We hire out robot cells that load CNC lathes, and their grippers come back knocked about and full of coolant.
We want a three-jaw pneumatic parallel gripper of our own for round work, 600 a year.

1. It must pick up and centre round parts of up to 12 kg by friction at 0.5 MPa. Allow a coefficient of 0.1 and a safety factor of 2. It must grip from outside and in a bore.
2. Each jaw travels 12 mm and gives 800 N at 0.5 MPa. The supply varies from 0.3 to 0.7 MPa. A full stroke takes no more than 0.3 s.
3. Our finger blanks are up to 65 mm long. Each is held by two M8 screws, 22 mm apart along the jaw, with a 6 mm cross key midway.
4. The robot pushes parts against the chuck, so the three jaws together must take 3,200 N along the axis, either way.
5. Without fingers it may be 95 mm high and weigh 4.5 kg. With the jaws open and the air fittings on, it must stay inside a 210 mm circle; loose leads don't count.
6. Our adapter plates have three M6 threads on a 115 mm circle, a 60 mm spigot 2.5 mm high, and two 6 mm pins 80 mm apart, standing 7 mm proud.
7. Air comes in two 6 mm tubes; our spare fittings are G1/8. The robot has the valve, and check valves that trap the air at an emergency stop.
8. The robot must be able to tell a held part, jaws shut on nothing, and jaws fully open. It has 24 V DC PNP inputs with three-pin M8 plugs.
9. Our fitters must be able to grease it and change a sensor without taking it off the robot.
10. It is a mid-priced tool. The maker should have CNC machining, grinding, sheet metal and welding, with outside suppliers for castings, forgings, mouldings, printing, heat treatment and coatings.

**Design reasoning**

**What the grip demands**

1. **Finger force.** A 12 kg part weighs 118 N. Three fingers at 800 N and a coefficient of 0.1 hold 240 N, a factor of 2.0. So 800 N at 0.5 MPa sizes the drive.
2. **Worst loads.** In a bore the jaws push outward with the whole piston. At 0.7 MPa I estimate 1,230 N a finger. With a 65 mm finger that acts 86.5 mm above the middle of the guide: 1,230 × 0.0865 = 106 N m. The chuck push is 3,200 / 3 = 1,067 N a jaw.

**Centring in 95 mm of height**

3. **One piston, one wedge.** Three radial cylinders of about 46 mm bore would give the force, but nothing would make them move together. A wedge with three arms on one piston rod ties the jaws to each other.
4. **100 mm bore, 45° ramps.**
   - Closing uses the rod side: (7,854 − 707) mm² × 0.5 MPa = 3,570 N. With friction of 0.1, about two thirds arrives: 3,570 / 3 × 0.67 = 800 N a jaw.
   - An 80 mm bore gives 2,160 N, or about 480 N a jaw.
   - Ramps at 30° to the axis would lift the 80 mm bore to just over 800 N, but need 20.8 mm of piston travel. The extra 8.8 mm is needed in the cylinder and again above the wedge, which makes the gripper about 103 mm high.
   - At 45° piston and jaws both travel 12 mm. Base plate 10, body 70 and finger faces 5 above it make 85 mm.

**Jaws that carry long fingers among chips**

5. **Plain T-guides, cut into the body.** Rolling guides would need good wipers here. Hardened steel on hard-anodised aluminium can live on grease. The foot is 14.92 mm thick in a 15 mm slot and takes the tipping. The neck, 38.92 mm in 39, steers. The foot's sides run 1 mm clear. The jaw is 57 mm long, and about 47 mm is still under the lips when open.
6. **Body in 7075-T6.** The lips over the foot are 9 mm thick with 1 mm root radii. I estimate 140 MPa there at the peak grip in a bore, which leaves 6061 hardly any reserve against fatigue. A steel body (about 0.46 litre) would add some 2.3 kg and break the mass limit. The lips rise 0.04 mm over their last 10 mm, so a tipped jaw doesn't bear on their ends.
7. **Jaws and wedge in 16MnCr5**, case-hardened and ground. Each arm ends in a T-rib 24 mm wide, running in a slanted T-slot in its jaw. The hooks hold 5.5 mm of rib on each side. Closing at 0.7 MPa, each ramp carries 1,667 / (0.707 × 1.1) = 2,140 N. With the jaws open only half the rib pulls: 2,140 N on 2 × 5.5 × 8.5 mm is about 23 MPa.
8. **Piston to rod.** Closing at 0.7 MPa pulls 5,000 N through one M10 bolt. Tightened to 25 N m it clamps with about 12,500 N.

**Air that never crosses the seal's path**

9. **Passages.** The closing port feeds the cylinder's ceiling. The opening port feeds a riser in the wall, which goes on through the base plate and up under the piston. No hole breaks the bore, so none can cut the seal.
10. **Stops.** A hub 48 mm across and 1 mm high on each side of the 6061 piston meets the base plate or the ceiling. Air can still spread over the rest of the face.

**Telling a grip from a miss**

11. **Two magnets, two switches.** Bought T-slot switches read the piston. One is on from 1.5 mm of stroke, the other from 10.5. Both off means shut on nothing, the first alone means held, both on means open. Fingers must meet the work at 2 to 9 mm of stroke.
12. **Access and leads.** The top 24 mm of each groove has no lips, so a 23 mm switch goes in from the side on a mounted gripper. Its lead runs down the groove, under a clamp in the base plate and out to the rear. The air tubes leave the rear flat downward, toward the robot.

**Grease in, chips out**

13. A sunk nipple in each jaw's outer end feeds the ramp, the sole and the top of the foot. The drilling rises, so with the jaws shut the rib covers its end and the guides get their share. A stainless cover lies over the wedge.

**Bought parts:** O-rings, guide ring, magnets, nipples, speed controllers, switches with leads, screws, set screws, dowels, label; loose in the box, two pressure switches with M8 plugs and tees for 6 mm tube.

**Making 600 a year**

This volume pays for fixtures, but hardly for casting or forging dies, so everything we make is cut from bar, tube or sheet.

- Body: turned and milled. The T-slots run out through the rim, so a disc cutter can enter. The bore is cut to 100.03, hard anodised, then honed.
- Base plate and piston: turned, milled and drilled in 6061-T6, anodised.
- Wedge: turned, milled, hardened and ground; rod hard chromed. Rib and hooks stay 1 mm off each other's roots, as run-out for the wheel.
- Jaws: milled from flat bar, hardened, ground, nickel plated.
- Cover: laser-cut flat.
- Rod bush (phosphor bronze), face plug and lead clamps: turned.

**Assembly**

1. Press in the face plug. Fit the rod seal from below, press the bush in behind it, and drive in the base dowel.
2. Fit nipples and gallery plugs to the jaws, slide them in and leave them 17 mm out.
3. Press the dowel into the rod's end and lower the wedge by its M6 thread. Its toes drop into the jaws' mouths, and the last 17 mm draws the jaws home.
4. Fit magnets and rings to the piston, push it in from below, held by its two M5 threads, and bolt it to the rod.
5. Fit the base plate with its passage plug, rings and six M5 screws.
6. Fit cover, speed controllers, switches, lead clamps and label.

For service the piston comes out from below once the base plate and the piston's bolt are out.

**Check against the brief**

1. Payload: 12 kg at a factor of 2.0 if the 800 N is there; in a bore 1,230 × 5 / 7 = 880 N gives 2.2. At 0.3 MPa the factor falls to 1.2, and only 12 × 0.3 / 0.5 = 7.2 kg keeps 2.0. Even at 0.5 MPa, one g of upward robot acceleration uses up the factor of 2.0. To be tested. So a pressure switch goes into each air tube, between the robot's check valve and the gripper. Before release the robot's program must be set to lift no more than 7 kg unless the one on the gripping side shows 0.5 MPa. With a part it must also keep acceleration and braking to 3 m/s², which leaves a factor of 240 / (12 × 12.8) = 1.56 and costs cycle time. An emergency stop can brake harder; whether 12 kg slips then is to be tested.
2. Jaw travel: met, 12 mm. Force: 800 N by estimate, with no margin and seal friction left out; to be tested. If it falls short, ramps at 42° to the axis give about a tenth more for 13.3 mm of piston travel. Time: 0.2 s at 60 mm/s; to be tested through the 3 mm duct.
3. Fingers: interface met, with M8 threads 22 mm apart and 13 mm deep and a 6 mm key groove midway. Hard anodising lowers fatigue strength, so lip life under 65 mm fingers is to be worked out with the coat and tested.
4. Axial load: a bore grip at 0.7 MPa already puts 5,500 / 3 = 1,830 N a jaw on the lips, against 1,067 N. Both together are to be worked out at the lips' roots and tested. The other way the slot floor takes 1,067 + 1,667 N on 30 × 44 mm, about 2 MPa on average. Even ten times that, under the end of a tipped jaw, is far below the yield of some 500: met.
5. Height: met, 85 of 95 mm. Circle: met, 189 of 210 mm over the speed controllers; the open jaws sweep 173 mm. Mass: met by estimate, 3.5 to 3.7 of 4.5 kg; to be weighed.
6. Adapter: met. Three 6.6 mm holes lie on 115 mm; the pilot is 60 H7, 3 mm deep; the pin holes are 80 mm apart and 8 mm deep.
7. Air: met, two G1/8 ports with fittings for 6 mm tube.
8. Signals: 24 V PNP with three-pin M8 plugs, met; three states, but only for work met within that 7 mm of stroke. Switching points to be tested.
9. Greasing and sensor change on the robot: met. The nipples need a push-on nozzle, as a clip-on coupler is wider than the recess.
10. Price: not costed; quotes for 600 a year are needed before release. Honing isn't among the maker's listed processes, so it needs a supplier.

**Weak spots still open**

- The wedge doesn't lock. If the trapped air leaks away, the jaws let go. A spring could back only one of the two grips, so before release the cell's door must get a lock that holds until the part is down. Until then, safety near a held part after an emergency stop is missed. Which lock the cells can take has to be settled with the buyer, and how long the trapped air holds 12 kg has to be measured. The model doesn't have this door lock, the pressure switches and their tees, or the robot's limits on load and acceleration.
- The slots have no wipers; grease has to push the dirt out. A run in coolant and chips has to show that it does; otherwise the slots need wipers.
- With the jaws fully open, about 1.5 mm of each jaw's mouth shows beyond the cover. The cover's edges have to move out from 28 to 30 mm from the axis, still 2 mm short of the closed jaws' pads.
- A new rod seal means taking out the piston and the wedge.

design.py (build123d, millimetres) builds the pieces and their assembly, and ends with product, the parts list, where each made piece names the folder of its shop programs. Its other words: bodies: what moves as one, the first standing still; joins: how the copies of a body hold; joints: a tree, each at 0 in the pose drawn; flexible: thin and springy; stops: copies that meet at the end of a range; loops: pins that close a linkage; cables: drawn only; order: each copy with the way it comes from, and how far; show: about six seconds of the product at work; along: threaded on before the wire is fixed; yearly: how many are made in a year; spec: the ratings, loads, sizes and flows of such a product; aside: pushed off its place meanwhile; drives: what moves each axis; tools: tool points with their payload. Part 1 of 2:

FILE: design.py
"""Three-jaw pneumatic centring gripper: 100 mm bore, wedge drive, 12 mm stroke a jaw."""

from math import atan2, cos, degrees, hypot, radians, sin, tan

from build123d import *


# Directions about the axis
JAW_ANGLES = (270, 30, 150)
FLAT_ANGLES = (90, 210, 330)
CHANNEL_TURN = 15  # from a side flat to its switch channel
CHANNEL_ANGLES = (FLAT_ANGLES[2] + CHANNEL_TURN, FLAT_ANGLES[1] - CHANNEL_TURN)
PIN_ANGLE = JAW_ANGLES[0]  # both dowels
REARWARD = (1, -1)  # the side of each channel that lies to the rear

# Drive
STROKE = 12  # of each jaw
WEDGE_ANGLE = 45  # ramps to the axis
PISTON_STROKE = STROKE / tan(radians(WEDGE_ANGLE))
BORE_D = 100  # H8 when coated and honed
ROD_D = 30

# Fits, made on the inner piece
GUIDE_PLAY = 0.08  # jaw (IT6) in its slot (H7) before the coats, which take half; any jaw fits any slot
RAMP_PLAY = 0.06  # rib in its jaw
ROD_PLAY = 0.07  # rod in its bush and in the piston; 0.04 is left by the chrome
SPIGOT_PLAY = 0.1  # base plate in the cylinder's mouth
RING_PLAY = 0.1  # guide ring in the bore, off the root of its groove; the piston's coat and the honing about cancel
BUSH_PRESS, PLUG_PRESS = 0.09, 0.03  # in the body; seats H7 and left bare, bush and plug turned to IT7
BUSH_CLOSING = 0.06  # the bush is bored this much over size, as pressing it in closes it

# Coats
HARD_COAT = 0.03  # hard anodising of the body; half of it stands out of each face
CHROME = 0.015  # on the rod

# Edges
EDGE = 0.5  # chamfers and lead-ins
BREAK = 0.3  # small chamfers, mouths of holes
LEAD_L, LEAD_ANGLE = 1.5, 20  # lead-in for seals

# Threads: major diameter, pitch, tap drill
M2_5, M3, M4, M5 = (2.5, 0.45, 2.05), (3, 0.5, 2.5), (4, 0.7, 3.3), (5, 0.8, 4.2)
M6, M8, M10 = (6, 1, 5), (8, 1.25, 6.8), (10, 1.5, 8.5)
G1_8 = (9.73, 0.907, 8.8)  # ISO 228
DRILL_POINT, JIG_POINT = 140, 118  # on lathe and mill, and in a jig
REAM_STOCK, REAM_ROOM = 0.2, 1  # a reamed hole is drilled this much smaller and deeper

# Body
BARREL_D, BODY_H = 127, 70
HEAD_D, HEAD_H = 150, 33
FLAT_R = BARREL_D / 2 + 0.1  # the cutter just clears the barrel
HEAD_Z = BODY_H - HEAD_H
NECK_W, LIP_T = 39, 9
SLOT_W, SLOT_H = 54, 15
LIP_Z = BODY_H - LIP_T
FLOOR_Z = LIP_Z - SLOT_H
LIP_ROOT_R = 1  # against fatigue; the foot runs clear of it
LIP_CROWN_L, LIP_CROWN = 10, 0.04  # the lips' undersides rise to the rim, so that a tipped jaw doesn't bear on their ends
RELIEF_W, RELIEF_DEPTH = 22, 1
POCKET_W, POCKET_R, POCKET_DEPTH = 26, 36, 3  # room for the wedge's arms
POCKET_HUB_D, POCKET_CORNER = 38, 6.5
BORE_L = 32
BORE_CUT_D = BORE_D + HARD_COAT
MOUTH_D = 102  # takes the spigot; the piston's seal passes it freely, and is led into the bore by a cone
BUSH_D, BUSH_L = 38, 6
GLAND_D, GLAND_L = 34.2, 3.3  # pocket of the rod seal
ROD_HOLE_D = 30.4
RECESS_D, RECESS_DEPTH = 78, 1
MOUNT_PCD, MOUNT_D = 115, 6.6
NOTCH_W, NOTCH_DEPTH = 11, 6  # seats for ISO 4762 M6 heads

# Switch grooves
CHANNEL_W, CHANNEL_R = 20, 62
GROOVE_PITCH = 10
GROOVE_W, GROOVE_H, SLIT_W, GROOVE_DEPTH = 6.5, 3.3, 5.2, 4.5  # the standard T-slot of cylinder switches (Festo slot 8)
GROOVE_R = CHANNEL_R - GROOVE_DEPTH
ENTRY_L = 24  # the top of each groove has no lips, so that a switch is changed on the mounted gripper
WINDOW_R, WINDOW_H, WINDOW_W = 57, 4, 5.5
WINDOW_DEPTH, WINDOW_CORNER = 5, 1.1  # round corners

# Air passages
PORT_X, PORT_Z = 15, 45  # two G1/8 ports in the rear flat
PORT_TAPPED, PORT_DRILLED = 6.5, 9
RISER_D, RISER_Y, RISER_L = 5.5, 54, 64  # from the opening port down the cylinder's wall
FACE_PLUG_D, FACE_PLUG_L, FACE_PLUG_SUNK = 6, 8, 0.5
RISER_R, RISER_ANGLE = hypot(PORT_X, RISER_Y), degrees(atan2(RISER_Y, -PORT_X))
DUCT_D, DUCT_Z, INLET_R = 3, 5, 45  # on through the base plate and up under the piston, so that no hole breaks the bore
PORT_RING, PORT_SEAT_DEPTH = (4, 1.5), 1.1  # O-ring round the duct, between body and base plate
PORT_SEAT_D = PORT_RING[0] + 2 * PORT_RING[1]
PASSAGE_PLUG_L, PASSAGE_PLUG_SUNK, PASSAGE_TAPPED = 4, 0.5, 5.7
FEED_D, FEED_Y = 4, 44  # from the closing port to above the piston
FEED_IN, FEED_UP = FLAT_R - FEED_Y + 1, PORT_Z - BORE_L + 0.5

# Base plate
BASE_T = 10
SPIGOT_H = 5
BASE_RING = (98, 2)  # O-ring, bore and cord
BASE_GROOVE_D, BASE_GROOVE_W, BASE_GROOVE_Z = 98.8, 2.6, 1.4
WELL_D, WELL_DEPTH = 20, 8  # room for the piston bolt's head
PILOT_D, PILOT_DEPTH = 60, 3  # H7, centres the gripper on its adapter
LOCATOR_D, LOCATOR_PITCH, LOCATOR_DEPTH = 6, 80, 8  # H7, for ISO 2338 pins of the adapter
SCREW_PCD, SCREW_SPREAD = 114, 20
SCREW_ANGLES = [a + side * SCREW_SPREAD for a in JAW_ANGLES for side in (-1, 1)]
SCREW_L, SCREW_TAPPED, SCREW_DRILLED = 14, 11.5, 14
SCREW_HOLE_D, SCREW_SEAT_D, SCREW_SEAT_DEPTH = 5.5, 9.5, 5.5  # for ISO 4762 M5
BASE_PIN_D, BASE_PIN_L, BASE_PIN_IN, BASE_PIN_OUT = 4, 12, 7, 5.5  # hole depths in body and plate
LEADWAY_W, LEADWAY_R, LEADWAY_SHIFT, LEADWAY_CORNER = 36, 56.5, 7, 9  # for the switches' leads

# Lead clamp, on the back wall of each lead way
CLAMP_SHIFT, CLAMP_Z = 13.5, BASE_T / 2
CLAMP_D, CLAMP_H, CLAMP_BOSS_D, CLAMP_HOLE_D = 9, 3.5, 5, 3.2
CLAMP_GAP = 2.1  # under the flange; it squeezes the lead by a sixth
CLAMP_SCREW_L, CLAMP_TAPPED, CLAMP_DRILLED = 8, 5.5, 7

# Piston
PISTON_D, PISTON_T = 99.6, 13
HUB_D, HUB_H = 48, 1  # a stop on each face
PISTON_H = PISTON_T + 2 * HUB_H
PISTON_RING = (93, 3)
SEAL_GROOVE_D, SEAL_GROOVE_W, SEAL_GROOVE_Z = 94.8, 4, 3.5  # stretches the ring by 2% and squeezes it by 12%
GUIDE_RING_T, GUIDE_GROOVE_W, GUIDE_GROOVE_Z = 1.5, 4, 8.8
GUIDE_GROOVE_D = BORE_D - 2 * GUIDE_RING_T - RING_PLAY
ROD_SEAT_DEPTH = 6  # H7 and left bare; 4 of it centre the piston
ROD_RING, JOINT_RING = (ROD_D, 2.5), (14, 1.5)
JOINT_GROOVE_W, JOINT_GROOVE_DEPTH = 2, 1.1  # walled on both sides, as the pressure comes from either
BOLT_HOLE_D, BOLT_SEAT_D, BOLT_SEAT_DEPTH = 11, 18, 3  # for ISO 4762 M10
BOLT_L, BOLT_TAPPED, BOLT_DRILLED = 20, 17, 21
ROD_PIN_D, ROD_PIN_L, ROD_PIN_R = 3, 8, 11.8
ROD_PIN_IN, ROD_PIN_OUT = 5.5, 3  # hole depths in rod and piston; the dowel enters 1.5 after the pilot
ROD_PIN_HOLE_D = 3.1  # a slip fit in the piston
PULLER_PITCH, PULLER_TAPPED, PULLER_DRILLED = 64, 6.5, 9  # two M5 in line with the dowel, to hold, clock and pull the piston
MAGNET_D, MAGNET_H, MAGNET_R = 10, 5, 42
MAGNET_TURN = 5  # from a channel to its rear groove, which lies clear of the steel mounting bolt
MAGNET_ANGLES = [a + rear * MAGNET_TURN for a, rear in zip(CHANNEL_ANGLES, REARWARD)]
MAGNET_SEAT_D, MAGNET_SEAT_DEPTH = 10.1, 5.2

# Wedge
ARM_R, WEDGE_H, ROD_L = 33.5, 12, 30  # each rib ends in an upright toe, which drops into the mouth of its jaw
RIB_W, RIB_T, WEB_W, ARM_FILLET = 24, 6, 11, 10
RIB_CORNER, RIB_LEAD_ANGLE = 2, 30  # lead-ins: at the toe's sides, and onto the pushing ramp
HOOK_GAP = 6  # groove under each side of a rib; the T-slot cutter leaves square roots
HOOK_R = 30.5  # where the pulling ramp crosses the slot floor, jaws closed; half the rib still pulls when they are open
ROD_RELIEF_W, ROD_RELIEF_D = 2, 29.4  # run-out for the grinding wheel
LIFT_TAPPED, LIFT_DRILLED = 9, 12  # M6 in the top, to lower the wedge by and to hold it down

# Jaw
JAW_END_R = 70.5  # outer end, closed
JAW_L = 57  # the inner end lies under the cover
JAW_R = JAW_END_R - JAW_L
HOOK_X = HOOK_R - JAW_R
FOOT_W, SHOULDER_H, JAW_H = 52, 22, 29
FOOT_T = SLOT_H - GUIDE_PLAY
PAD_W, PAD_L = 25, 38.5
PAD_X = JAW_L - PAD_L
FINGER_PITCH, FINGER_END = 22, 7.5  # finger face: two M8 threads
FINGER_TAPPED, FINGER_DRILLED = 13, 15.5
KEY_W, KEY_DEPTH = 6, 3  # H8, for a DIN 6885 key
KEY_X = JAW_L - FINGER_END - FINGER_PITCH / 2
STEP_GROOVE_W, STEP_GROOVE_DEPTH = 3, 1.5  # across the neck, behind the pad
UNDERCUT_W, UNDERCUT_DEPTH, UNDERCUT_Z = 1.5, 1, FOOT_T + 0.2  # grinding relief between foot and neck
ROOT_R = 0.5  # inside corners next to the finger pad
NOSE_CORNER = 4  # the feet clear each other
NOSE_LEAD = 0.8  # lead-in all round the inner end
# Slanted T-slot, with square roots like the wedge's; rib and hooks keep 1 off the roots, as a run-out for the wheel
HOOK_T, HOOK_SLOT_W, HOOK_NECK_W = 5, 26, 13
HOOK_MOUTH_L, HOOK_MOUTH_DEPTH, HOOK_MOUTH_CORNER = 4, 6, 3  # takes the rib's toe, and blunts hooks and ramp
JAW_ENTRY = 17  # the jaws stand this far out, within 1 either way, when the wedge is lowered into them
NIPPLE_Z, NIPPLE_SEAT_D, NIPPLE_SEAT_DEPTH = 5, 11.5, 10
NIPPLE_TAPPED, NIPPLE_DRILLED = 7, 9.5
GREASE_D, GREASE_L, GALLERY_X = 3, 33, 34.5  # long drilling to the ramp, and the gallery across it
GREASE_SLANT = 6  # it rises, so that the rib covers its end when the jaws are closed and the guides get their share
GALLERY_PLUG_L, GALLERY_TAPPED = 3, 3.8  # an M3 set screw shuts each end of the gallery
OUTLET_D, OUTLET_PITCH = 2, 42  # from the gallery to the sole and to the top of the foot

# Cover and label
COVER_D, COVER_T, COVER_EDGE_R = 77, 1.5, 28
COVER_PCD, COVER_HOLE_D = 68, 3.4
COVER_SCREW_L, COVER_TAPPED, COVER_DRILLED = 6, 5.5, 7
LABEL_W, LABEL_H, LABEL_T, LABEL_Z = 26, 22, 0.1, 4  # centred under the front jaw

# Bought units
NIPPLE_THREAD_L, CONTROLLER_THREAD_L = 5.5, 5
CONTROLLER_ELBOW_Z, CONTROLLER_ELBOW_L = 11, 22
SWITCH_L, SWITCH_W, SWITCH_H = 23, 6.2, 4.3
SWITCH_FOOT_H, SWITCH_NECK_W, SWITCH_SCREW_Z, SWITCH_SCREW_L = 3, 5, 4, 4
SWITCH_TIP = 6  # from the sensing point to the tip
SWITCH_REACH = 7.5  # within this of the sensing point a magnet gives the 2.8 mT that work its switch
SWITCH_ON = (1.5, 10.5)  # piston strokes from which Switch-1 and Switch-2 are on
CABLE_D, CABLE_SPLAY = 2.5, 45  # switch leads, and the angle at which they leave the base plate
CABLE_ROUND_R, CABLE_ROUND_TURN = 69, 27  # where a lead runs round the base plate, from its channel
PLUG_D, PLUG_L, PLUG_X, PLUG_Y = 10, 32, 56, 62

# Heights over the mounting face, jaws closed
FACE_Z = BASE_T + BODY_H
COVER_Z = FACE_Z - RECESS_DEPTH
JAW_Z = BASE_T + FLOOR_Z
PISTON_Z = BASE_T + SPIGOT_H
ROD_END_Z = PISTON_Z + PISTON_H - ROD_SEAT_DEPTH
WEDGE_Z = ROD_END_Z + ROD_L
MAGNET_Z = PISTON_Z + HUB_H + PISTON_T - MAGNET_SEAT_DEPTH
LEVEL_SWITCH_Z = MAGNET_Z + MAGNET_H / 2 + SWITCH_TIP - SWITCH_L
SWITCH_ZS = [LEVEL_SWITCH_Z + stroke + SWITCH_REACH for stroke in SWITCH_ON]
SWITCH_ENTRY_Z = FACE_Z - WINDOW_DEPTH - (ENTRY_L + SWITCH_L) / 2

UP = (Align.CENTER, Align.CENTER, Align.MIN)
DOWN = (Align.CENTER, Align.CENTER, Align.MAX)
OUTWARD = (Align.MIN, Align.CENTER)
ABOVE = (Align.CENTER, Align.MIN)
BELOW = (Align.CENTER, Align.MAX)
LEAD_R = LEAD_L * tan(radians(LEAD_ANGLE))
BORE_Z = SPIGOT_H + (MOUTH_D - BORE_CUT_D) / 2 / tan(radians(LEAD_ANGLE))  # in the body, where the cone ends
LIP_TIP_R = ((HEAD_D / 2) ** 2 - (NECK_W / 2) ** 2) ** 0.5
RAMP = radians(WEDGE_ANGLE)
RIB_LEAD_Z = JAW_Z - WEDGE_Z + (HOOK_R - ARM_R) / tan(RAMP) + RIB_T / sin(RAMP) - EDGE  # on the toe, where the lead-in starts


def polar(r, angle, across=0):
    """The point r out along a direction, and across to its left."""
    a = radians(angle)
    return r * cos(a) - across * sin(a), r * sin(a) + across * cos(a)


def turned(angles):
    """One place for each direction about the axis."""
    return Locations(*[Rot(0, 0, a) for a in angles])


def point_length(d, point=DRILL_POINT):
    return d / 2 / tan(radians(point / 2))


def mouth(d):
    """Chamfers the mouth of a hole at the current places."""
    Cone(d / 2, d / 2 + BREAK, BREAK, align=DOWN, mode=Mode.SUBTRACT)


def drilled(d, depth, point=DRILL_POINT):
    """A blind hole with its drill point at the current places."""
    Cylinder(d / 2, depth, align=DOWN, mode=Mode.SUBTRACT)
    with Locations((0, 0, -depth)):
        Cone(0, d / 2, point_length(d, point), align=DOWN, mode=Mode.SUBTRACT)


def tapped(thread, depth, drill_depth, point=DRILL_POINT):
    """A blind tapped hole at the current places."""
    major, _, core = thread
    drilled(core, drill_depth, point)
    Cylinder(major / 2, depth, align=DOWN, mode=Mode.SUBTRACT)
    mouth(major)


def dowel_hole(d, depth):
    """A blind reamed hole at the current places."""
    drilled(d - REAM_STOCK, depth + REAM_ROOM)
    Cylinder(d / 2, depth, align=DOWN, mode=Mode.SUBTRACT)
    mouth(d)


def ramp_plane(x, z, angle=0):
    """Square to a ramp, with y = 0 on the pulling face and +y toward the pushing face."""
    return Plane(origin=(*polar(x, angle), z), x_dir=(*polar(0, angle, 1), 0), z_dir=(*polar(sin(RAMP), angle), -cos(RAMP)))


def clamp_plane(angle, rear):
    """The seat of a lead clamp"""
    return Plane(origin=(*polar(LEADWAY_R, angle, rear * CLAMP_SHIFT), CLAMP_Z), z_dir=(*polar(1, angle), 0))


def duct_plane(sunk=0):
    """The mouth of the cross drilling in the base plate's rim"""
    return Plane(origin=(*polar(BARREL_D / 2 - sunk, RISER_ANGLE), DUCT_Z), z_dir=(*polar(1, RISER_ANGLE), 0))


def puller_plane(side):
    """The mouth of a thread in the piston's underside"""
    return Plane(origin=(*polar(side * PULLER_PITCH / 2, PIN_ANGLE), HUB_H), z_dir=(0, 0, -1))


def grease_plane():
    """Where the long drilling of a jaw starts, in the nipple's seat"""
    slant = radians(GREASE_SLANT)
    return Plane(origin=(JAW_L - NIPPLE_SEAT_DEPTH, 0, NIPPLE_Z), z_dir=(cos(slant), 0, -sin(slant)))


def make_body():
    """Cylinder below, three T-slots above; z = 0 is the face on the base plate."""
    with BuildPart() as body:
        # Head with three flats, on the barrel
        with BuildSketch(Plane.XY.offset(HEAD_Z)):
            Circle(HEAD_D / 2)
            with turned(FLAT_ANGLES), Locations((FLAT_R, 0)):
                Rectangle(HEAD_D, HEAD_D, align=OUTWARD, mode=Mode.SUBTRACT)
        extrude(amount=HEAD_H)
        chamfer(body.edges().group_by(Axis.Z)[-1], EDGE)
        Cylinder(BARREL_D / 2, HEAD_Z, align=UP)

        # Mouth, bore, bush seat, seal pocket and rod hole
        with BuildSketch(Plane.XZ):
            Polygon((0, 0), (MOUTH_D / 2 + LEAD_R, 0), (MOUTH_D / 2, LEAD_L), (MOUTH_D / 2, SPIGOT_H), (BORE_CUT_D / 2, BORE_Z), (BORE_CUT_D / 2, BORE_L),
                    (BUSH_D / 2 + EDGE, BORE_L), (BUSH_D / 2, BORE_L + EDGE), (BUSH_D / 2, BORE_L + BUSH_L),
                    (GLAND_D / 2, BORE_L + BUSH_L), (GLAND_D / 2, BORE_L + BUSH_L + GLAND_L),
                    (ROD_HOLE_D / 2, BORE_L + BUSH_L + GLAND_L), (ROD_HOLE_D / 2, FLOOR_Z), (0, FLOOR_Z), align=None)
        revolve(axis=Axis.Z, mode=Mode.SUBTRACT)

        # Recess for the cover, and its threads
        with Locations((0, 0, BODY_H)):
            Cylinder(RECESS_D / 2, RECESS_DEPTH, align=DOWN, mode=Mode.SUBTRACT)
        with turned(FLAT_ANGLES), Locations((COVER_PCD / 2, 0, BODY_H - RECESS_DEPTH)):
            tapped(M3, COVER_TAPPED, COVER_DRILLED)

        # T-slots, with round roots, broken edges, a crown and a lead-in on the lips, and a relief along the floor
        neck, foot, relief = NECK_W / 2, SLOT_W / 2, RELIEF_W / 2
        for angle in JAW_ANGLES:
            with BuildSketch(Plane.YZ.rotated((0, 0, angle))) as slot:
                Polygon((0, FLOOR_Z - RELIEF_DEPTH), (relief, FLOOR_Z - RELIEF_DEPTH), (relief, FLOOR_Z), (foot, FLOOR_Z), (foot, LIP_Z),
                        (neck + BREAK, LIP_Z), (neck, LIP_Z + BREAK), (neck, BODY_H - BREAK), (neck + BREAK, BODY_H), (0, BODY_H), align=None)
                fillet(slot.vertices().sort_by_distance((foot, LIP_Z, 0))[0], LIP_ROOT_R)
                mirror(about=Plane.YZ)
            extrude(amount=HEAD_D, mode=Mode.SUBTRACT)
            with BuildSketch(Plane.YZ.rotated((0, 0, angle)).offset(LIP_TIP_R - LIP_CROWN_L)), Locations((0, LIP_Z)):
                RectangleRounded(SLOT_W, SLOT_H / 2, LIP_ROOT_R, align=BELOW)
            extrude(amount=2 * LIP_CROWN_L, dir=(*polar(LIP_CROWN_L, angle), LIP_CROWN), mode=Mode.SUBTRACT)
        with BuildSketch(Plane.XY.offset(LIP_Z)), turned(JAW_ANGLES), Locations((LIP_TIP_R - EDGE, 0)):
            Polygon((0, -neck), (2 * EDGE, -neck - 2 * EDGE), (LIP_T, 0), (2 * EDGE, neck + 2 * EDGE), (0, neck), align=None)
        extrude(amount=LIP_T, mode=Mode.SUBTRACT)

        # Pocket for the wedge
        with BuildSketch(Plane.XY.offset(FLOOR_Z)):
            Circle(POCKET_HUB_D / 2)
            with turned(JAW_ANGLES):
                RectangleRounded(POCKET_R, POCKET_W, POCKET_CORNER, align=OUTWARD)
        extrude(amount=-POCKET_DEPTH, mode=Mode.SUBTRACT)

        # Mounting holes with open counterbores
        with BuildSketch(Plane.XY.offset(BODY_H)):
            with turned(FLAT_ANGLES), Locations((MOUNT_PCD / 2, 0)):
                Circle(NOTCH_W / 2)
                Rectangle(NOTCH_W, NOTCH_W, align=OUTWARD)
        extrude(amount=-NOTCH_DEPTH, mode=Mode.SUBTRACT)
        chamfer(body.edges(Select.LAST).filter_by_position(Axis.Z, BODY_H, BODY_H + 1).filter_by(lambda edge: edge.length < 2 * NOTCH_W), BREAK)
        with turned(FLAT_ANGLES), Locations((MOUNT_PCD / 2, 0)):
            Hole(MOUNT_D / 2)

        # Switch channels, each with two T-grooves that end in windows in the face
        with BuildSketch():
            with turned(CHANNEL_ANGLES), Locations((CHANNEL_R, 0)):
                Rectangle(CHANNEL_W, CHANNEL_W, align=OUTWARD)
        extrude(amount=BODY_H, mode=Mode.SUBTRACT)
        for angle in CHANNEL_ANGLES:
            floor = Plane(origin=(*polar(GROOVE_R, angle), 0), x_dir=(0, 0, 1), z_dir=(*polar(1, angle), 0))
            end = BODY_H - WINDOW_DEPTH
            for length, width, height in ((end, GROOVE_W, GROOVE_H), (end, SLIT_W, GROOVE_DEPTH), (ENTRY_L, GROOVE_W, GROOVE_DEPTH)):
                with BuildSketch(floor):
                    with Locations((end - length / 2, 0)), GridLocations(0, GROOVE_PITCH, 1, 2):
                        SlotCenterToCenter(length, width)
                extrude(amount=height, mode=Mode.SUBTRACT)
        with BuildSketch(Plane.XY.offset(BODY_H)):
            with turned(CHANNEL_ANGLES), Locations((WINDOW_R, 0)), GridLocations(0, GROOVE_PITCH, 1, 2):
                RectangleRounded(WINDOW_H, WINDOW_W, WINDOW_CORNER, align=OUTWARD)
        extrude(amount=-WINDOW_DEPTH, mode=Mode.SUBTRACT)

        # Ports
        with Locations(*[Plane((x, FLAT_R, PORT_Z), z_dir=(0, 1, 0)) for x in (-PORT_X, PORT_X)]):
            tapped(G1_8, PORT_TAPPED, PORT_DRILLED)

        # Opening passage: a riser, plugged in the face, down to the base plate
        with Locations((-PORT_X, RISER_Y, BODY_H)):
            drilled(RISER_D, RISER_L)
            Cylinder(FACE_PLUG_D / 2, FACE_PLUG_SUNK + FACE_PLUG_L, align=DOWN, mode=Mode.SUBTRACT)
            mouth(FACE_PLUG_D)
            Hole(DUCT_D / 2)

        # Closing passage, into the cylinder's ceiling
        with Locations(Plane((PORT_X, FLAT_R, PORT_Z), z_dir=(0, 1, 0))):
            drilled(FEED_D, FEED_IN)
        with Locations(Plane((PORT_X, FEED_Y, BORE_L), z_dir=(0, 0, -1))):
            drilled(FEED_D, FEED_UP)

        # Threads and dowel hole for the base plate
        with Locations(*[Plane((*polar(SCREW_PCD / 2, a), 0), z_dir=(0, 0, -1)) for a in SCREW_ANGLES]):
            tapped(M5, SCREW_TAPPED, SCREW_DRILLED)
        with Locations(Plane((*polar(SCREW_PCD / 2, PIN_ANGLE), 0), z_dir=(0, 0, -1))):
            dowel_hole(BASE_PIN_D, BASE_PIN_IN)
    return body.part


def make_base_plate():
    """Closes the cylinder; z = 0 is the mounting face."""
    rim, spigot, groove = BARREL_D / 2, (MOUTH_D - SPIGOT_PLAY) / 2, BASE_T + BASE_GROOVE_Z
    top = BASE_T + SPIGOT_H
    with BuildPart() as plate:
        with BuildSketch(Plane.XZ):
            Polygon((0, PILOT_DEPTH), (PILOT_D / 2, PILOT_DEPTH), (PILOT_D / 2, EDGE), (PILOT_D / 2 + EDGE, 0),
                    (rim - EDGE, 0), (rim, EDGE), (rim, BASE_T), (spigot, BASE_T),
                    (spigot, groove), (BASE_GROOVE_D / 2, groove), (BASE_GROOVE_D / 2, groove + BASE_GROOVE_W), (spigot, groove + BASE_GROOVE_W),
                    (spigot, top - BREAK), (spigot - BREAK, top), (WELL_D / 2, top), (WELL_D / 2, top - WELL_DEPTH), (0, top - WELL_DEPTH), align=None)
        revolve(axis=Axis.Z)

        # Holes from the mounting face
        with turned(FLAT_ANGLES), Locations((MOUNT_PCD / 2, 0)):
            Hole(MOUNT_D / 2)
        with turned(SCREW_ANGLES), Locations(Plane((SCREW_PCD / 2, 0, 0), z_dir=(0, 0, -1))):
            CounterBoreHole(SCREW_HOLE_D / 2, SCREW_SEAT_D / 2, SCREW_SEAT_DEPTH)
        with Locations(*[Plane((side * LOCATOR_PITCH / 2, 0, 0), z_dir=(0, 0, -1)) for side in (-1, 1)]):
            dowel_hole(LOCATOR_D, LOCATOR_DEPTH)

        # Blind hole for the dowel that clocks the plate
        with Locations((*polar(SCREW_PCD / 2, PIN_ANGLE), BASE_T)):
            dowel_hole(BASE_PIN_D, BASE_PIN_OUT)

        # Opening passage: down from its seal, across from the plugged rim, and up through the spigot
        with Locations((*polar(RISER_R, RISER_ANGLE), BASE_T)):
            Cylinder(PORT_SEAT_D / 2, PORT_SEAT_DEPTH, align=DOWN, mode=Mode.SUBTRACT)
            drilled(DUCT_D, BASE_T - DUCT_Z)
        with Locations((*polar(INLET_R, RISER_ANGLE), top)):
            drilled(DUCT_D, top - DUCT_Z)
        with Locations(duct_plane()):
            tapped(M4, PASSAGE_TAPPED, rim - INLET_R + DUCT_D, JIG_POINT)

        # Ways out for the switches' leads, with a thread for each clamp
        with BuildSketch():
            for angle, rear in zip(CHANNEL_ANGLES, REARWARD):
                with turned([angle]), Locations((LEADWAY_R, rear * LEADWAY_SHIFT)):
                    RectangleRounded(LEADWAY_W, LEADWAY_W, LEADWAY_CORNER, align=OUTWARD)
        extrude(amount=BASE_T, mode=Mode.SUBTRACT)
        with Locations(*map(clamp_plane, CHANNEL_ANGLES, REARWARD)):
            tapped(M3, CLAMP_TAPPED, CLAMP_DRILLED, JIG_POINT)
    return plate.part


def make_piston():
    """z = 0 is the lower stop"""
    rim, low, high, seat = PISTON_D / 2, HUB_H, HUB_H + PISTON_T, PISTON_H - ROD_SEAT_DEPTH
    with BuildPart() as piston:
        with BuildSketch(Plane.XZ):
            Polygon((BOLT_SEAT_D / 2, 0), (HUB_D / 2, 0), (HUB_D / 2, low), (rim - EDGE, low), (rim, low + EDGE),
                    (rim, high - EDGE), (rim - EDGE, high), (HUB_D / 2, high), (HUB_D / 2, PISTON_H),
                    (ROD_D / 2 + EDGE, PISTON_H), (ROD_D / 2, PISTON_H - EDGE), (ROD_D / 2, seat), (BOLT_HOLE_D / 2, seat),
                    (BOLT_HOLE_D / 2, BOLT_SEAT_DEPTH), (BOLT_SEAT_D / 2, BOLT_SEAT_DEPTH), align=None)
            for root, z, width in ((SEAL_GROOVE_D, SEAL_GROOVE_Z, SEAL_GROOVE_W), (GUIDE_GROOVE_D, GUIDE_GROOVE_Z, GUIDE_GROOVE_W)):
                with Locations((root / 2, z)):
                    Rectangle(rim, width, align=Align.MIN, mode=Mode.SUBTRACT)
            with Locations((JOINT_RING[0] / 2, seat - JOINT_GROOVE_DEPTH)):
                Rectangle(JOINT_GROOVE_W, JOINT_GROOVE_DEPTH, align=Align.MIN, mode=Mode.SUBTRACT)
        revolve(axis=Axis.Z)

        # The dowel keeps the magnets facing the switches
        with turned(MAGNET_ANGLES), Locations((MAGNET_R, 0, high)):
            Cylinder(MAGNET_SEAT_D / 2, MAGNET_SEAT_DEPTH, align=DOWN, mode=Mode.SUBTRACT)
        with Locations((*polar(ROD_PIN_R, PIN_ANGLE), seat)):
            drilled(ROD_PIN_HOLE_D, ROD_PIN_OUT)
            mouth(ROD_PIN_HOLE_D)
        with Locations(*map(puller_plane, (-1, 1))):
            tapped(M5, PULLER_TAPPED, PULLER_DRILLED, JIG_POINT)
    return piston.part


def make_wedge():
    """Three slanted T-ribs on the piston rod; z = 0 is the head's underside"""
    rod = (ROD_D - ROD_PLAY) / 2
    with BuildPart() as wedge:
        # Three arms
        with BuildSketch() as arms:
            with turned(JAW_ANGLES):
                Rectangle(ARM_R, RIB_W, align=OUTWARD)
            chamfer(arms.vertices().sort_by_distance((0, 0, 0))[-6:], RIB_CORNER)
            fillet(arms.vertices().sort_by_distance((0, 0, 0))[:3], ARM_FILLET)
        extrude(amount=WEDGE_H)

        # On each the pushing ramp with its lead-in, and under it two grooves whose upper faces pull
        for angle in JAW_ANGLES:
            with BuildSketch(ramp_plane(HOOK_R, JAW_Z - WEDGE_Z, angle)):
                with Locations((0, RIB_T - RAMP_PLAY / 2)):
                    Rectangle(2 * RIB_W, RIB_W, align=ABOVE)
                with Locations((0, RAMP_PLAY / 2)), GridLocations(WEB_W + RIB_W, 0, 2, 1):
                    Rectangle(RIB_W, HOOK_GAP, align=BELOW)
            extrude(amount=ARM_R, both=True, mode=Mode.SUBTRACT)
            with BuildSketch(Plane.XZ.rotated((0, 0, angle))), Locations((ARM_R, RIB_LEAD_Z)):
                Rectangle(RIB_T, RIB_T, rotation=RIB_LEAD_ANGLE, align=Align.MIN)
            extrude(amount=RIB_W / 2, both=True, mode=Mode.SUBTRACT)

        # Rod, with a lead-in for its seal
        with BuildSketch(Plane.XZ):
            Polygon((0, -ROD_L), (rod - LEAD_R, -ROD_L), (rod, LEAD_L - ROD_L), (rod, -ROD_RELIEF_W),
                    (ROD_RELIEF_D / 2, -ROD_RELIEF_W), (ROD_RELIEF_D / 2, 0), (0, 0), align=None)
        revolve(axis=Axis.Z)
        with Locations((0, 0, WEDGE_H)):
            tapped(M6, LIFT_TAPPED, LIFT_DRILLED)
        with Locations(Plane((0, 0, -ROD_L), z_dir=(0, 0, -1))):
            tapped(M10, BOLT_TAPPED, BOLT_DRILLED)
        with Locations(Plane((*polar(ROD_PIN_R, PIN_ANGLE), -ROD_L), z_dir=(0, 0, -1))):
            dowel_hole(ROD_PIN_D, ROD_PIN_IN)
    return wedge.part


def make_jaw():
    """Master jaw; x runs outward from its inner end, z = 0 is its sole."""
    neck = NECK_W - GUIDE_PLAY
    with BuildPart() as jaw:
        # Foot and neck, with a lead-in round the inner end and a broken edge at the sole's outer end
        with BuildSketch(Plane.YZ):
            Rectangle(FOOT_W, FOOT_T, align=ABOVE)
            Rectangle(neck, SHOULDER_H, align=ABOVE)
        extrude(amount=JAW_L)
        chamfer(jaw.faces().sort_by(Axis.X)[0].edges(), NOSE_LEAD)
        chamfer(jaw.faces().sort_by(Axis.X)[-1].edges().sort_by(Axis.Z)[0], BREAK)
        with BuildSketch(), GridLocations(0, FOOT_W, 1, 2):
            RegularPolygon(NOSE_CORNER, 4)
        extrude(amount=FOOT_T, mode=Mode.SUBTRACT)

        # Grinding reliefs between foot and neck, and chamfers along the foot
        with BuildSketch(Plane.YZ):
            with Locations((0, UNDERCUT_Z)), GridLocations(neck, 0, 2, 1):
                Rectangle(2 * UNDERCUT_DEPTH, UNDERCUT_W, align=ABOVE)
            with Locations((0, FOOT_T)), GridLocations(FOOT_W, 0, 2, 1):
                RegularPolygon(EDGE, 4)
        extrude(amount=JAW_L, mode=Mode.SUBTRACT)

        # Finger pad with its key groove and threads
        with BuildSketch(Plane.XY.offset(SHOULDER_H)):
            with Locations((PAD_X, 0)):
                Rectangle(PAD_L, PAD_W, align=OUTWARD)
        extrude(amount=JAW_H - SHOULDER_H)
        fillet(jaw.edges().filter_by(Axis.X).group_by(Axis.Z)[-2].sort_by(Axis.Y)[1:3], ROOT_R)
        with Locations((KEY_X, 0, JAW_H)):
            Box(KEY_W, NECK_W, KEY_DEPTH, align=DOWN, mode=Mode.SUBTRACT)
        chamfer(jaw.edges().group_by(Axis.Z)[-1], BREAK)
        with Locations((KEY_X, 0, JAW_H)), GridLocations(FINGER_PITCH, 0, 2, 1):
            tapped(M8, FINGER_TAPPED, FINGER_DRILLED)
        with BuildSketch(Plane.XZ), Locations((PAD_X - STEP_GROOVE_W / 2, SHOULDER_H)):
            RectangleRounded(STEP_GROOVE_W, 2 * STEP_GROOVE_DEPTH, ROOT_R)
        extrude(amount=NECK_W / 2, both=True, mode=Mode.SUBTRACT)

        # Slanted T-slot for the wedge's rib, and its mouth; the sole runs on to the inner end on both sides
        with BuildSketch(ramp_plane(HOOK_X, 0)):
            Rectangle(HOOK_SLOT_W, RIB_T, align=ABOVE)
            Rectangle(HOOK_NECK_W, HOOK_T, align=BELOW)
            with Locations((0, -HOOK_T)):
                Rectangle(HOOK_SLOT_W, SLOT_H, align=BELOW)
        extrude(amount=JAW_L, both=True, mode=Mode.SUBTRACT)
        with BuildSketch(Plane.XY.offset(SHOULDER_H)):
            RectangleRounded(2 * HOOK_MOUTH_L, HOOK_SLOT_W, HOOK_MOUTH_CORNER)
        extrude(amount=-HOOK_MOUTH_DEPTH, mode=Mode.SUBTRACT)

        # Recess for the nipple, and the grease drillings behind it
        with Locations(Plane((JAW_L, 0, NIPPLE_Z), z_dir=(1, 0, 0))):
            mouth(NIPPLE_SEAT_D)
        with Locations(Plane((JAW_L - NIPPLE_SEAT_DEPTH, 0, NIPPLE_Z), z_dir=(1, 0, 0))):
            Cylinder(NIPPLE_SEAT_D / 2, NIPPLE_SEAT_DEPTH, align=UP, mode=Mode.SUBTRACT)
            tapped(M6, NIPPLE_TAPPED, NIPPLE_DRILLED)
        with Locations(grease_plane()):
            Cylinder(GREASE_D / 2, GREASE_L, align=DOWN, mode=Mode.SUBTRACT)

        # Gallery with plugged ends; its outlets lie in the running faces
        with Locations(*[Plane((GALLERY_X, side * FOOT_W / 2, NIPPLE_Z), z_dir=(0, side, 0)) for side in (-1, 1)]):
            Cylinder(M3[2] / 2, FOOT_W / 2, align=DOWN, mode=Mode.SUBTRACT)
            Cylinder(M3[0] / 2, GALLERY_TAPPED, align=DOWN, mode=Mode.SUBTRACT)
        with Locations((GALLERY_X, 0)), GridLocations(0, OUTLET_PITCH, 1, 2):
            Hole(OUTLET_D / 2)
    return jaw.part


def make_cover():
    with BuildPart() as cover:
        with BuildSketch():
            Circle(COVER_D / 2)
            with turned(JAW_ANGLES), Locations((COVER_EDGE_R, 0)):
                Rectangle(COVER_D, COVER_D, align=OUTWARD, mode=Mode.SUBTRACT)
            with turned(FLAT_ANGLES), Locations((COVER_PCD / 2, 0)):
                Circle(COVER_HOLE_D / 2, mode=Mode.SUBTRACT)
        extrude(amount=COVER_T)
    return cover.part


def make_rod_bush():
    """Guides the rod and closes the pocket of its seal"""
    with BuildPart() as bush:
        with BuildSketch():
            Circle((BUSH_D + BUSH_PRESS) / 2)
            Circle((ROD_D + BUSH_CLOSING) / 2, mode=Mode.SUBTRACT)
        extrude(amount=BUSH_L)
        chamfer(bush.edges().filter_by(GeomType.CIRCLE), BREAK)
    return bush.part


def make_face_plug():
    """Shuts the top of the riser; z = 0 is its inner end."""
    with BuildPart() as plug:
        Cylinder((FACE_PLUG_D + PLUG_PRESS) / 2, FACE_PLUG_L, align=UP)
        chamfer(plug.edges().group_by(Axis.Z)[0], EDGE / 2)
    return plug.part


def make_lead_clamp():
    """Strain relief: the boss seats on the base plate, the flange holds the lead"""
    hole, boss, rim = CLAMP_HOLE_D / 2, CLAMP_BOSS_D / 2, CLAMP_D / 2
    with BuildPart() as clamp:
        with BuildSketch(Plane.XZ):
            Polygon((hole, 0), (boss, 0), (boss, CLAMP_GAP), (rim - BREAK, CLAMP_GAP), (rim, CLAMP_GAP + BREAK),
                    (rim, CLAMP_H), (hole, CLAMP_H), align=None)
        revolve(axis=Axis.Z)
    return clamp.part


# Bought parts


def make_cap_screw(thread, length, head_d, key):
    """ISO 4762"""
    d = thread[0]
    with BuildPart() as screw:
        Cylinder(head_d / 2, d, align=UP)
        chamfer(screw.edges().group_by(Axis.Z)[-1], d / 10)
        Cylinder(d / 2, length, align=DOWN)
        chamfer(screw.edges().group_by(Axis.Z)[0], 0.6)
        with BuildSketch(Plane.XY.offset(d)):
            RegularPolygon(key / 2, 6, major_radius=False)
        extrude(amount=-0.55 * d, mode=Mode.SUBTRACT)
    return screw.part


def make_set_screw(thread, length, key):
    """ISO 4026"""
    d = thread[0]
    with BuildPart() as screw:
        Cylinder(d / 2, length, align=DOWN)
        chamfer(screw.edges().group_by(Axis.Z)[0], 0.12 * d)
        with BuildSketch():
            RegularPolygon(key / 2, 6, major_radius=False)
        extrude(amount=-0.45 * d, mode=Mode.SUBTRACT)
    return screw.part


def make_binding_screw(length, head_d=6.3, head_h=1.9, cross=(3, 0.7)):
    """JIS B 1111 binding head, M3"""
    with BuildPart() as screw:
        with BuildSketch(Plane.XZ):
            with BuildLine():
                Polyline((0, head_h), (0, -length), (M3[0] / 2, -length), (M3[0] / 2, 0), (head_d / 2, 0), (head_d / 2, BREAK))
                TangentArc((0, head_h), (head_d / 2, BREAK), tangent=(1, 0))
            make_face()
        revolve(axis=Axis.Z)
        with BuildSketch(Plane.XY.offset(head_h)):
            Rectangle(*cross)
            Rectangle(*cross, rotation=90)
        extrude(amount=-1.4, mode=Mode.SUBTRACT)
    return screw.part


def make_dowel(d, length):
    """ISO 2338"""
    with BuildPart() as pin:
        Cylinder(d / 2, length, align=UP)
        chamfer(pin.edges().filter_by(GeomType.CIRCLE), d / 10)
    return pin.part


def make_o_ring(bore, cord):
    with BuildPart() as ring:
        Torus((bore + cord) / 2, cord / 2)
    return ring.part


def make_guide_ring(side_play=0.2, gap=2):
    """Split piston guide ring"""
    with BuildPart() as ring:
        with BuildSketch():
            Circle(GUIDE_GROOVE_D / 2 + GUIDE_RING_T)
            Circle(GUIDE_GROOVE_D / 2, mode=Mode.SUBTRACT)
            Rectangle(BORE_D, gap, align=OUTWARD, mode=Mode.SUBTRACT)
        extrude(amount=GUIDE_GROOVE_W - side_play)
    return ring.part


def make_magnet():
    with BuildPart() as magnet:
        Cylinder(MAGNET_D / 2, MAGNET_H, align=UP)
        chamfer(magnet.edges().filter_by(GeomType.CIRCLE), 0.2)
    return magnet.part


def make_grease_nipple(key=7, hex_h=3, neck_d=4.5, head_d=6.5, head_z=7, height=9.5, way_d=1.5):
    """DIN 71412 A, M6"""
    with BuildPart() as nipple:
        with Locations((0, 0, head_z)):
            Sphere(head_d / 2)
        split(bisect_by=Plane.XY.offset(height), keep=Keep.BOTTOM)
        Cylinder(neck_d / 2, head_z, align=UP)
        Cylinder(M6[0] / 2, NIPPLE_THREAD_L, align=DOWN)
        with BuildSketch():
            RegularPolygon(key / 2, 6, major_radius=False)
        extrude(amount=hex_h)
        Hole(way_d / 2)
    return nipple.part


def make_speed_controller(key=13, hex_h=4, banjo_d=14, nut=(8, 3), knob=(7, 8), socket_d=12, tube_d=6, way_d=4):
    """Elbow throttle check valve, G1/8 to 6 mm tube; its needle and check are left out"""
    top = 2 * CONTROLLER_ELBOW_Z - hex_h
    elbow = Plane((0, -CONTROLLER_ELBOW_L, CONTROLLER_ELBOW_Z), z_dir=(0, -1, 0))
    with BuildPart() as valve:
        Cylinder(G1_8[0] / 2, CONTROLLER_THREAD_L, align=DOWN)
        with BuildSketch():
            RegularPolygon(key / 2, 6, major_radius=False)
        extrude(amount=hex_h)
        with Locations((0, 0, hex_h)):
            Cylinder(banjo_d / 2, top - hex_h, align=UP)
        with BuildSketch(Plane.XY.offset(top)):
            RegularPolygon(nut[0] / 2, 6, major_radius=False)
        extrude(amount=nut[1])
        with Locations((0, 0, top + nut[1])):
            Cylinder(knob[0] / 2, knob[1], align=UP)
        with Locations(elbow):
            Cylinder(socket_d / 2, CONTROLLER_ELBOW_L, align=DOWN)
            Cylinder(tube_d / 2, CONTROLLER_ELBOW_L - banjo_d / 2, align=DOWN, mode=Mode.SUBTRACT)
            Cylinder(way_d / 2, CONTROLLER_ELBOW_L, align=DOWN, mode=Mode.SUBTRACT)
        with Locations((0, 0, CONTROLLER_ELBOW_Z + way_d)):
            Cylinder((way_d + 1) / 2, top + CONTROLLER_THREAD_L, align=DOWN, mode=Mode.SUBTRACT)
    return valve.part


def make_switch():
    """T-slot cylinder switch; x = 0 bears on the groove's lips, the lead leaves at z = 0"""
    with BuildPart() as switch:
        with BuildSketch():
            with Locations((-SWITCH_FOOT_H, 0)):
                RectangleRounded(SWITCH_FOOT_H, SWITCH_W, BREAK, align=OUTWARD)
                RectangleRounded(SWITCH_H, SWITCH_NECK_W, BREAK, align=OUTWARD)
        extrude(amount=SWITCH_L)
        with Locations(Plane((0, 0, SWITCH_SCREW_Z), z_dir=(1, 0, 0))):
            Hole(M2_5[0] / 2)
    return switch.part


def make_plug(grip_l=18, nut_l=8, nose_d=8, mouth_d=5.5, pin_d=1):
    """IEC 61076-2-104 M8 plug, keyed by its three pins; the lead enters at z = 0"""
    with BuildPart() as plug:
        Cone(CABLE_D, PLUG_D / 2, grip_l / 2, align=UP)
        with Locations((0, 0, grip_l / 2)):
            Cylinder(PLUG_D / 2, grip_l / 2 + nut_l, align=UP)
        with Locations((0, 0, PLUG_L)):
            Cylinder(nose_d / 2, PLUG_L - grip_l - nut_l, align=DOWN)
            Cylinder(mouth_d / 2, mouth_d, align=DOWN, mode=Mode.SUBTRACT)
            with PolarLocations(1.7, 3, angular_range=270):
                Cylinder(pin_d / 2, mouth_d, align=DOWN)
    return plug.part


def make_label():
    """Blank rating label, as it lies on the barrel"""
    with BuildPart() as label:
        with BuildSketch():
            Circle(BARREL_D / 2 + LABEL_T)
            Circle(BARREL_D / 2, mode=Mode.SUBTRACT)
            Rectangle(BARREL_D, LABEL_W, align=OUTWARD, mode=Mode.INTERSECT)
        extrude(amount=LABEL_H)
    return label.part


def switch_place(angle, rear, z):
    """In the rear groove of a channel"""
    return Rot(0, 0, angle) * Pos(GROOVE_R + GROOVE_H, rear * GROOVE_PITCH / 2, z)


def switch_lead(angle, rear, z):
    """Down the groove, under its clamp in the lead way and round to the plug"""
    r, across, low = GROOVE_R + GROOVE_H / 2, rear * GROOVE_PITCH / 2, CABLE_D / 2
    corner, bend, splay = LEADWAY_SHIFT + LEADWAY_W / 2 - LEADWAY_CORNER, LEADWAY_CORNER - low, radians(CABLE_SPLAY)
    out, behind = (LEADWAY_R + LEADWAY_CORNER - bend * cos(splay), angle, rear * (corner + bend * sin(splay))), angle + rear * CABLE_ROUND_TURN
    return {"d": CABLE_D, "finish": "black rubber", "through": [
        ["body", [*polar(r, angle, across), z], [0, 0, -1]],
        ["body", [*polar(GROOVE_R + low, angle, across), BASE_T], [0, 0, -1]],
        *[["body", [*polar(LEADWAY_R + CLAMP_GAP / 2, angle, rear * run), low], [*polar(0, angle, rear), 0]] for run in (CLAMP_SHIFT, corner)],
        ["body", [*polar(*out), low], [*polar(sin(splay), angle, rear * cos(splay)), 0]],
        ["body", [*polar(CABLE_ROUND_R, behind), low], [*polar(0, behind, rear), 0]],
        ["body", [rear * PLUG_X, PLUG_Y, PLUG_D / 2], [0, 1, 0]]]}

SWITCHES = list(zip(CHANNEL_ANGLES, REARWARD, SWITCH_ZS))

if __name__ == "__main__":
    jaw, nipple, cover_screw = make_jaw(), make_grease_nipple(), make_binding_screw(COVER_SCREW_L)
    base_screw, magnet = make_cap_screw(M5, SCREW_L, 8.5, 4), make_magnet()
    controller, switch, plug = make_speed_controller(), make_switch(), make_plug()
    switch_screw, gallery_plug = make_set_screw(M2_5, SWITCH_SCREW_L, 1.3), make_set_screw(M3, GALLERY_PLUG_L, 1.5)
    clamp, clamp_screw = make_lead_clamp(), make_binding_screw(CLAMP_SCREW_L)
    clamp_places = [seat.location for seat in map(clamp_plane, CHANNEL_ANGLES, REARWARD)]
    gallery_ends = [Pos(GALLERY_X, side * FOOT_W / 2, NIPPLE_Z) * Rot(-side * 90, 0, 0) for side in (-1, 1)]
    jaw_places = [Rot(0, 0, a) * Pos(JAW_R, 0, JAW_Z) for a in JAW_ANGLES]
    front, upside_down, outward, rearward = Rot(0, 0, JAW_ANGLES[0]), Rot(180, 0, 0), Rot(0, 90, 0), Rot(-90, 0, 0)
    assembly = Compound(children=[
        Pos(0, 0, BASE_T) * make_body(),  # Body-1
        Pos(0, 0, 0) * make_base_plate(),  # Base plate-1
        Pos(0, 0, PISTON_Z) * make_piston(),  # Piston-1
        Pos(0, 0, WEDGE_Z) * make_wedge(),  # Wedge-1
        *[place * jaw for place in jaw_places],  # Jaw
        *[place * Pos(JAW_L - NIPPLE_SEAT_DEPTH, 0, NIPPLE_Z) * outward * nipple for place in jaw_places],  # Grease nipple
        *[place * end * gallery_plug for place in jaw_places for end in gallery_ends],  # Gallery plug
        Pos(0, 0, COVER_Z) * make_cover(),  # Cover-1
        *[Rot(0, 0, a) * Pos(COVER_PCD / 2, 0, COVER_Z + COVER_T) * cover_screw for a in FLAT_ANGLES],  # Cover screw
        Pos(0, 0, BASE_T + BORE_L) * make_rod_bush(),  # Rod bush-1
        Pos(0, 0, BASE_T + BORE_L + BUSH_L + GLAND_L / 2) * make_o_ring(*ROD_RING),  # Rod seal-1
        Pos(0, 0, PISTON_Z + SEAL_GROOVE_Z + SEAL_GROOVE_W / 2) * make_o_ring(SEAL_GROOVE_D, PISTON_RING[1]),  # Piston seal-1
        Pos(0, 0, ROD_END_Z - JOINT_GROOVE_DEPTH / 2) * make_o_ring(*JOINT_RING),  # Joint seal-1
        Pos(0, 0, BASE_T + BASE_GROOVE_Z + BASE_GROOVE_W / 2) * make_o_ring(*BASE_RING),  # Base seal-1
        Pos(-PORT_X, RISER_Y, BASE_T - PORT_SEAT_DEPTH / 2) * make_o_ring(*PORT_RING),  # Port seal-1
        Pos(0, 0, PISTON_Z + GUIDE_GROOVE_Z) * make_guide_ring(),  # Guide ring-1
        *[Pos(*polar(MAGNET_R, a), MAGNET_Z) * magnet for a in MAGNET_ANGLES],  # Magnet
        Pos(0, 0, PISTON_Z + BOLT_SEAT_DEPTH) * upside_down * make_cap_screw(M10, BOLT_L, 16, 8),  # Piston bolt-1
        front * Pos(ROD_PIN_R, 0, ROD_END_Z + ROD_PIN_IN - ROD_PIN_L) * make_dowel(ROD_PIN_D, ROD_PIN_L),  # Rod dowel-1
        front * Pos(SCREW_PCD / 2, 0, BASE_T + BASE_PIN_IN - BASE_PIN_L) * make_dowel(BASE_PIN_D, BASE_PIN_L),  # Base dowel-1
        *[Pos(*polar(SCREW_PCD / 2, a), SCREW_SEAT_DEPTH) * upside_down * base_screw for a in SCREW_ANGLES],  # Base screw
        Pos(-PORT_X, RISER_Y, FACE_Z - FACE_PLUG_SUNK - FACE_PLUG_L) * make_face_plug(),  # Face plug-1
        duct_plane(PASSAGE_PLUG_SUNK).location * make_set_screw(M4, PASSAGE_PLUG_L, 2),  # Passage plug-1
        *[Pos(x, FLAT_R, BASE_T + PORT_Z) * rearward * Rot(0, 0, 180) * controller for x in (-PORT_X, PORT_X)],  # Speed controller
        *[switch_place(*s) * switch for s in SWITCHES],  # Switch
        *[switch_place(*s) * Pos(SWITCH_SCREW_L - GROOVE_H, 0, SWITCH_SCREW_Z) * outward * switch_screw for s in SWITCHES],  # Switch screw
        *[Pos(rear * PLUG_X, PLUG_Y, PLUG_D / 2) * rearward * plug for rear in REARWARD],  # Plug
        *[place * clamp for place in clamp_places],  # Lead clamp
        *[place * Pos(0, 0, CLAMP_H) * clamp_screw for place in clamp_places],  # Clamp screw
        front * Pos(0, 0, BASE_T + LABEL_Z) * make_label(),  # Label-1
    ])


def thread(size, start, end, male=False):
    return {"male": male, "d": size[0], "pitch": size[1], "from": start, "to": end}


def copies(name, count):
    return [f"{name}-{n + 1}" for n in range(count)]


def o_ring(size):
    return {"bought": "ORING {}x{}".format(*size), "material": "rubber NBR"}


def binding_screw(length, grams):
    return {"bought": f"binding head screw JIS B 1111 M3x{length}", "material": "stainless steel 304", "finish": "stainless steel", "grams": grams,
            "threads": [thread(M3, [0, 0, 0], [0, 0, -length], male=True)]}


def jaw_set(n):
    """A jaw, its nipple and its two gallery plugs."""
    return [f"Jaw-{n}", f"Grease nipple-{n}", f"Gallery plug-{2 * n - 1}", f"Gallery plug-{2 * n}"]


OLIVE = "#686645 hard anodised aluminium"
JAWS = list(enumerate(JAW_ANGLES, 1))
CLOSING_FORCE, PEAK_FORCE = 3570, 5000  # N on the piston, at 0.5 and at 0.7 MPa
GRIP_FORCE, PEAK_GRIP = 800, 1160  # N on each finger at those pressures, after friction
PEAK_SPREAD = 1230  # N on each finger in a bore, opening with the whole piston at 0.7 MPa
AXIAL_FORCE = 3200  # N, allowed on the three jaws together
FINGER_L = 65  # the peak grip this far over the pad puts 100 N m on the guide

product = {
    "name": "Three-jaw pneumatic centring gripper",
    "yearly": 600,
    "pieces": {
        "Body": {"folder": "body", "material": "aluminium 7075-T6", "finish": OLIVE},  # the lips' roots see about 140 MPa at the peak grip in a bore
        "Base plate": {"folder": "base_plate", "material": "aluminium 6061-T6", "finish": "#94948a anodised aluminium"},
        "Piston": {"folder": "piston", "material": "aluminium 6061-T6", "finish": OLIVE},
        "Wedge": {"folder": "wedge", "material": "case-hardening steel 16MnCr5", "finish": "chrome"},
        "Jaw": {"folder": "jaw", "material": "case-hardening steel 16MnCr5", "finish": "nickel"},
        "Cover": {"folder": "cover", "material": "stainless steel 304", "finish": "stainless steel"},
        "Rod bush": {"folder": "rod_bush", "material": "phosphor bronze", "finish": "bronze"},
        "Face plug": {"folder": "face_plug", "material": "aluminium 6061-T6", "finish": OLIVE},
        "Lead clamp": {"folder": "lead_clamp", "material": "aluminium 6061-T6", "finish": "aluminium"},
        # Greased with the jaws closed, by a push-on nozzle; a clip-on coupler is wider than the recess
        "Grease nipple": {"bought": "grease nipple DIN 71412 A M6", "material": "brass", "finish": "brass", "grams": 3,
                          "threads": [thread(M6, [0, 0, 0], [0, 0, -NIPPLE_THREAD_L], male=True)]},
        "Gallery plug": {"bought": f"ISO4026 M3x{GALLERY_PLUG_L}"},
        "Cover screw": binding_screw(COVER_SCREW_L, 0.7),
        "Clamp screw": binding_screw(CLAMP_SCREW_L, 0.8),
        # Bore, rod, seals and guide ring are greased for life, with a lithium grease for air cylinders
        "Rod seal": o_ring(ROD_RING),
        "Piston seal": o_ring(PISTON_RING),
        "Joint seal": o_ring(JOINT_RING),
        "Base seal": o_ring(BASE_RING),
        "Port seal": o_ring(PORT_RING),
        "Guide ring": {"bought": "split piston guide ring for a 100 bore, section 1.5, for a groove 4 wide", "material": "acetal (POM)",
                       "finish": "white plastic", "grams": 2.5, "flexible": True},
        "Magnet": {"bought": f"MAGNET {MAGNET_D}x{MAGNET_H}"},
        "Piston bolt": {"bought": f"ISO4762 M10x{BOLT_L}"},  # 25 N m, which the aluminium under its head bears
        "Rod dowel": {"bought": f"ISO2338 {ROD_PIN_D}x{ROD_PIN_L}"},
        "Base dowel": {"bought": f"ISO2338 {BASE_PIN_D}x{BASE_PIN_L}"},
        "Base screw": {"bought": f"ISO4762 M5x{SCREW_L}"},  # 4 N m
        "Passage plug": {"bought": f"ISO4026 M4x{PASSAGE_PLUG_L}"},
        # An air throttle, set by hand and held by its lock nut
        "Speed controller": {"bought": "meter-out speed controller G1/8 elbow for 6 mm tube, 1 MPa, with sealing washer",
                             "material": "brass", "finish": "nickel", "grams": 20,
                             "threads": [thread(G1_8, [0, 0, 0], [0, 0, -CONTROLLER_THREAD_L], male=True)]},
        "Switch": {"bought": "solid-state magnetic T-slot cylinder sensor (as Festo SMT-8), 2.8 mT, 24 V DC PNP 50 mA",
                   "material": "PBT-GF30", "finish": "black plastic", "grams": 2,
                   "threads": [thread(M2_5, [SWITCH_H - SWITCH_FOOT_H, 0, SWITCH_SCREW_Z], [-SWITCH_FOOT_H, 0, SWITCH_SCREW_Z])]},
        "Switch screw": {"bought": f"ISO4026 M2.5x{SWITCH_SCREW_L}"},
        "Plug": {"bought": "moulded M8 plug, 3 pins, 60 V 3 A", "material": "TPU", "finish": "black plastic", "grams": 6},
        "Label": {"bought": f"self-adhesive polyester label {LABEL_W} x {LABEL_H}", "material": "PET", "finish": "#c9ccd4 plastic", "grams": 0.1, "flexible": True},
    },
    "bodies": {
        "body": ["Body-1"],
        "piston": ["Piston-1", "Wedge-1", "Piston seal-1", "Joint seal-1", "Guide ring-1", "Piston bolt-1", "Rod dowel-1", *copies("Magnet", 2)],
        **{f"jaw {n}": jaw_set(n) for n, _ in JAWS},
    },
    # Piston bolt, base, cover and clamp screws take a medium thread locker; nipples and the face, passage and gallery
    # plugs take an anaerobic sealant. Neither is listed as a join
    "joins": [
        ["Rod bush-1", "Body-1", "press"],
        ["Face plug-1", "Body-1", "press"],
        # The dowels are m6 in H7 in body and rod, a light drive fit, and end up shut in between two blind holes
        ["Base dowel-1", "Body-1", "press"],
        ["Rod dowel-1", "Wedge-1", "press"],
        ["Label-1", "Body-1", "glue"],
        *[[magnet, "Piston-1", "glue"] for magnet in copies("Magnet", 2)],
    ],
    "joints": [
        {"name": "piston", "type": "slide", "on": "body", "moves": "piston", "at": [0, 0, ROD_END_Z], "axis": [0, 0, 1], "range": [0, PISTON_STROKE]},
        *[{"name": f"jaw {n}", "type": "slide", "on": "body", "moves": f"jaw {n}", "at": [*polar(JAW_R + JAW_L / 2, a), JAW_Z + SLOT_H / 2],
           "axis": [*polar(1, a), 0], "range": [0, STROKE]} for n, a in JAWS],
    ],
    # The jaws have no stops of their own; the wedge holds them to the piston's
    "stops": [
        {"joint": "piston", "at": 0, "between": ["Piston-1", "Base plate-1"]},
        {"joint": "piston", "at": PISTON_STROKE, "between": ["Piston-1", "Body-1"]},
    ],
    "loops": [{"between": [f"jaw {n}", "piston"], "type": "slot", "at": [*polar(HOOK_R, a), JAW_Z + RIB_T / 2 / sin(RAMP)],
               "axis": [*polar(0, a, 1), 0], "along": [*polar(-sin(RAMP), a), cos(RAMP)]} for n, a in JAWS],
    # Double-acting cylinder with no spring or brake: without air the jaws let go
    "drives": [{"joint": "piston", "by": ["Body-1", "Piston-1"], "rated": CLOSING_FORCE, "peak": PEAK_FORCE, "speed": 60}],
    # The tool point is the centre of the grip and stands still on the body, but the three jaws carry the payload, by friction:
    # at 0.5 MPa they hold twice its weight at a coefficient of 0.1, and three times at 0.15
    "tools": [{"on": "Body-1", "at": [0, 0, JAW_Z + JAW_H], "payload_kg": 12}],
    # Air, 0.3 to 0.7 MPa from the robot's 5/2 valve: fed through Speed controller-1 it opens the jaws, through Speed controller-2
    # it closes them, and each throttles its own exhaust. At an emergency stop the robot's check valves keep the pressure in.
    # One rail, 24 V DC and 0.1 A from the robot's fused tool connector. Switch-1 (not shut) and Switch-2 (open) each take plus,
    # minus and a PNP input of the robot through a three-core lead with an M8 plug. The robot reads them 0.3 s after the valve:
    # both off, the jaws are shut and empty; Switch-1 alone, they hold work; both on, they are fully open. Fingers are made to
    # meet the work at 2 to 9 of stroke, from outside or in a bore. Lost work or a dead supply never reads as a grip.
    "cables": [switch_lead(*s) for s in SWITCHES],
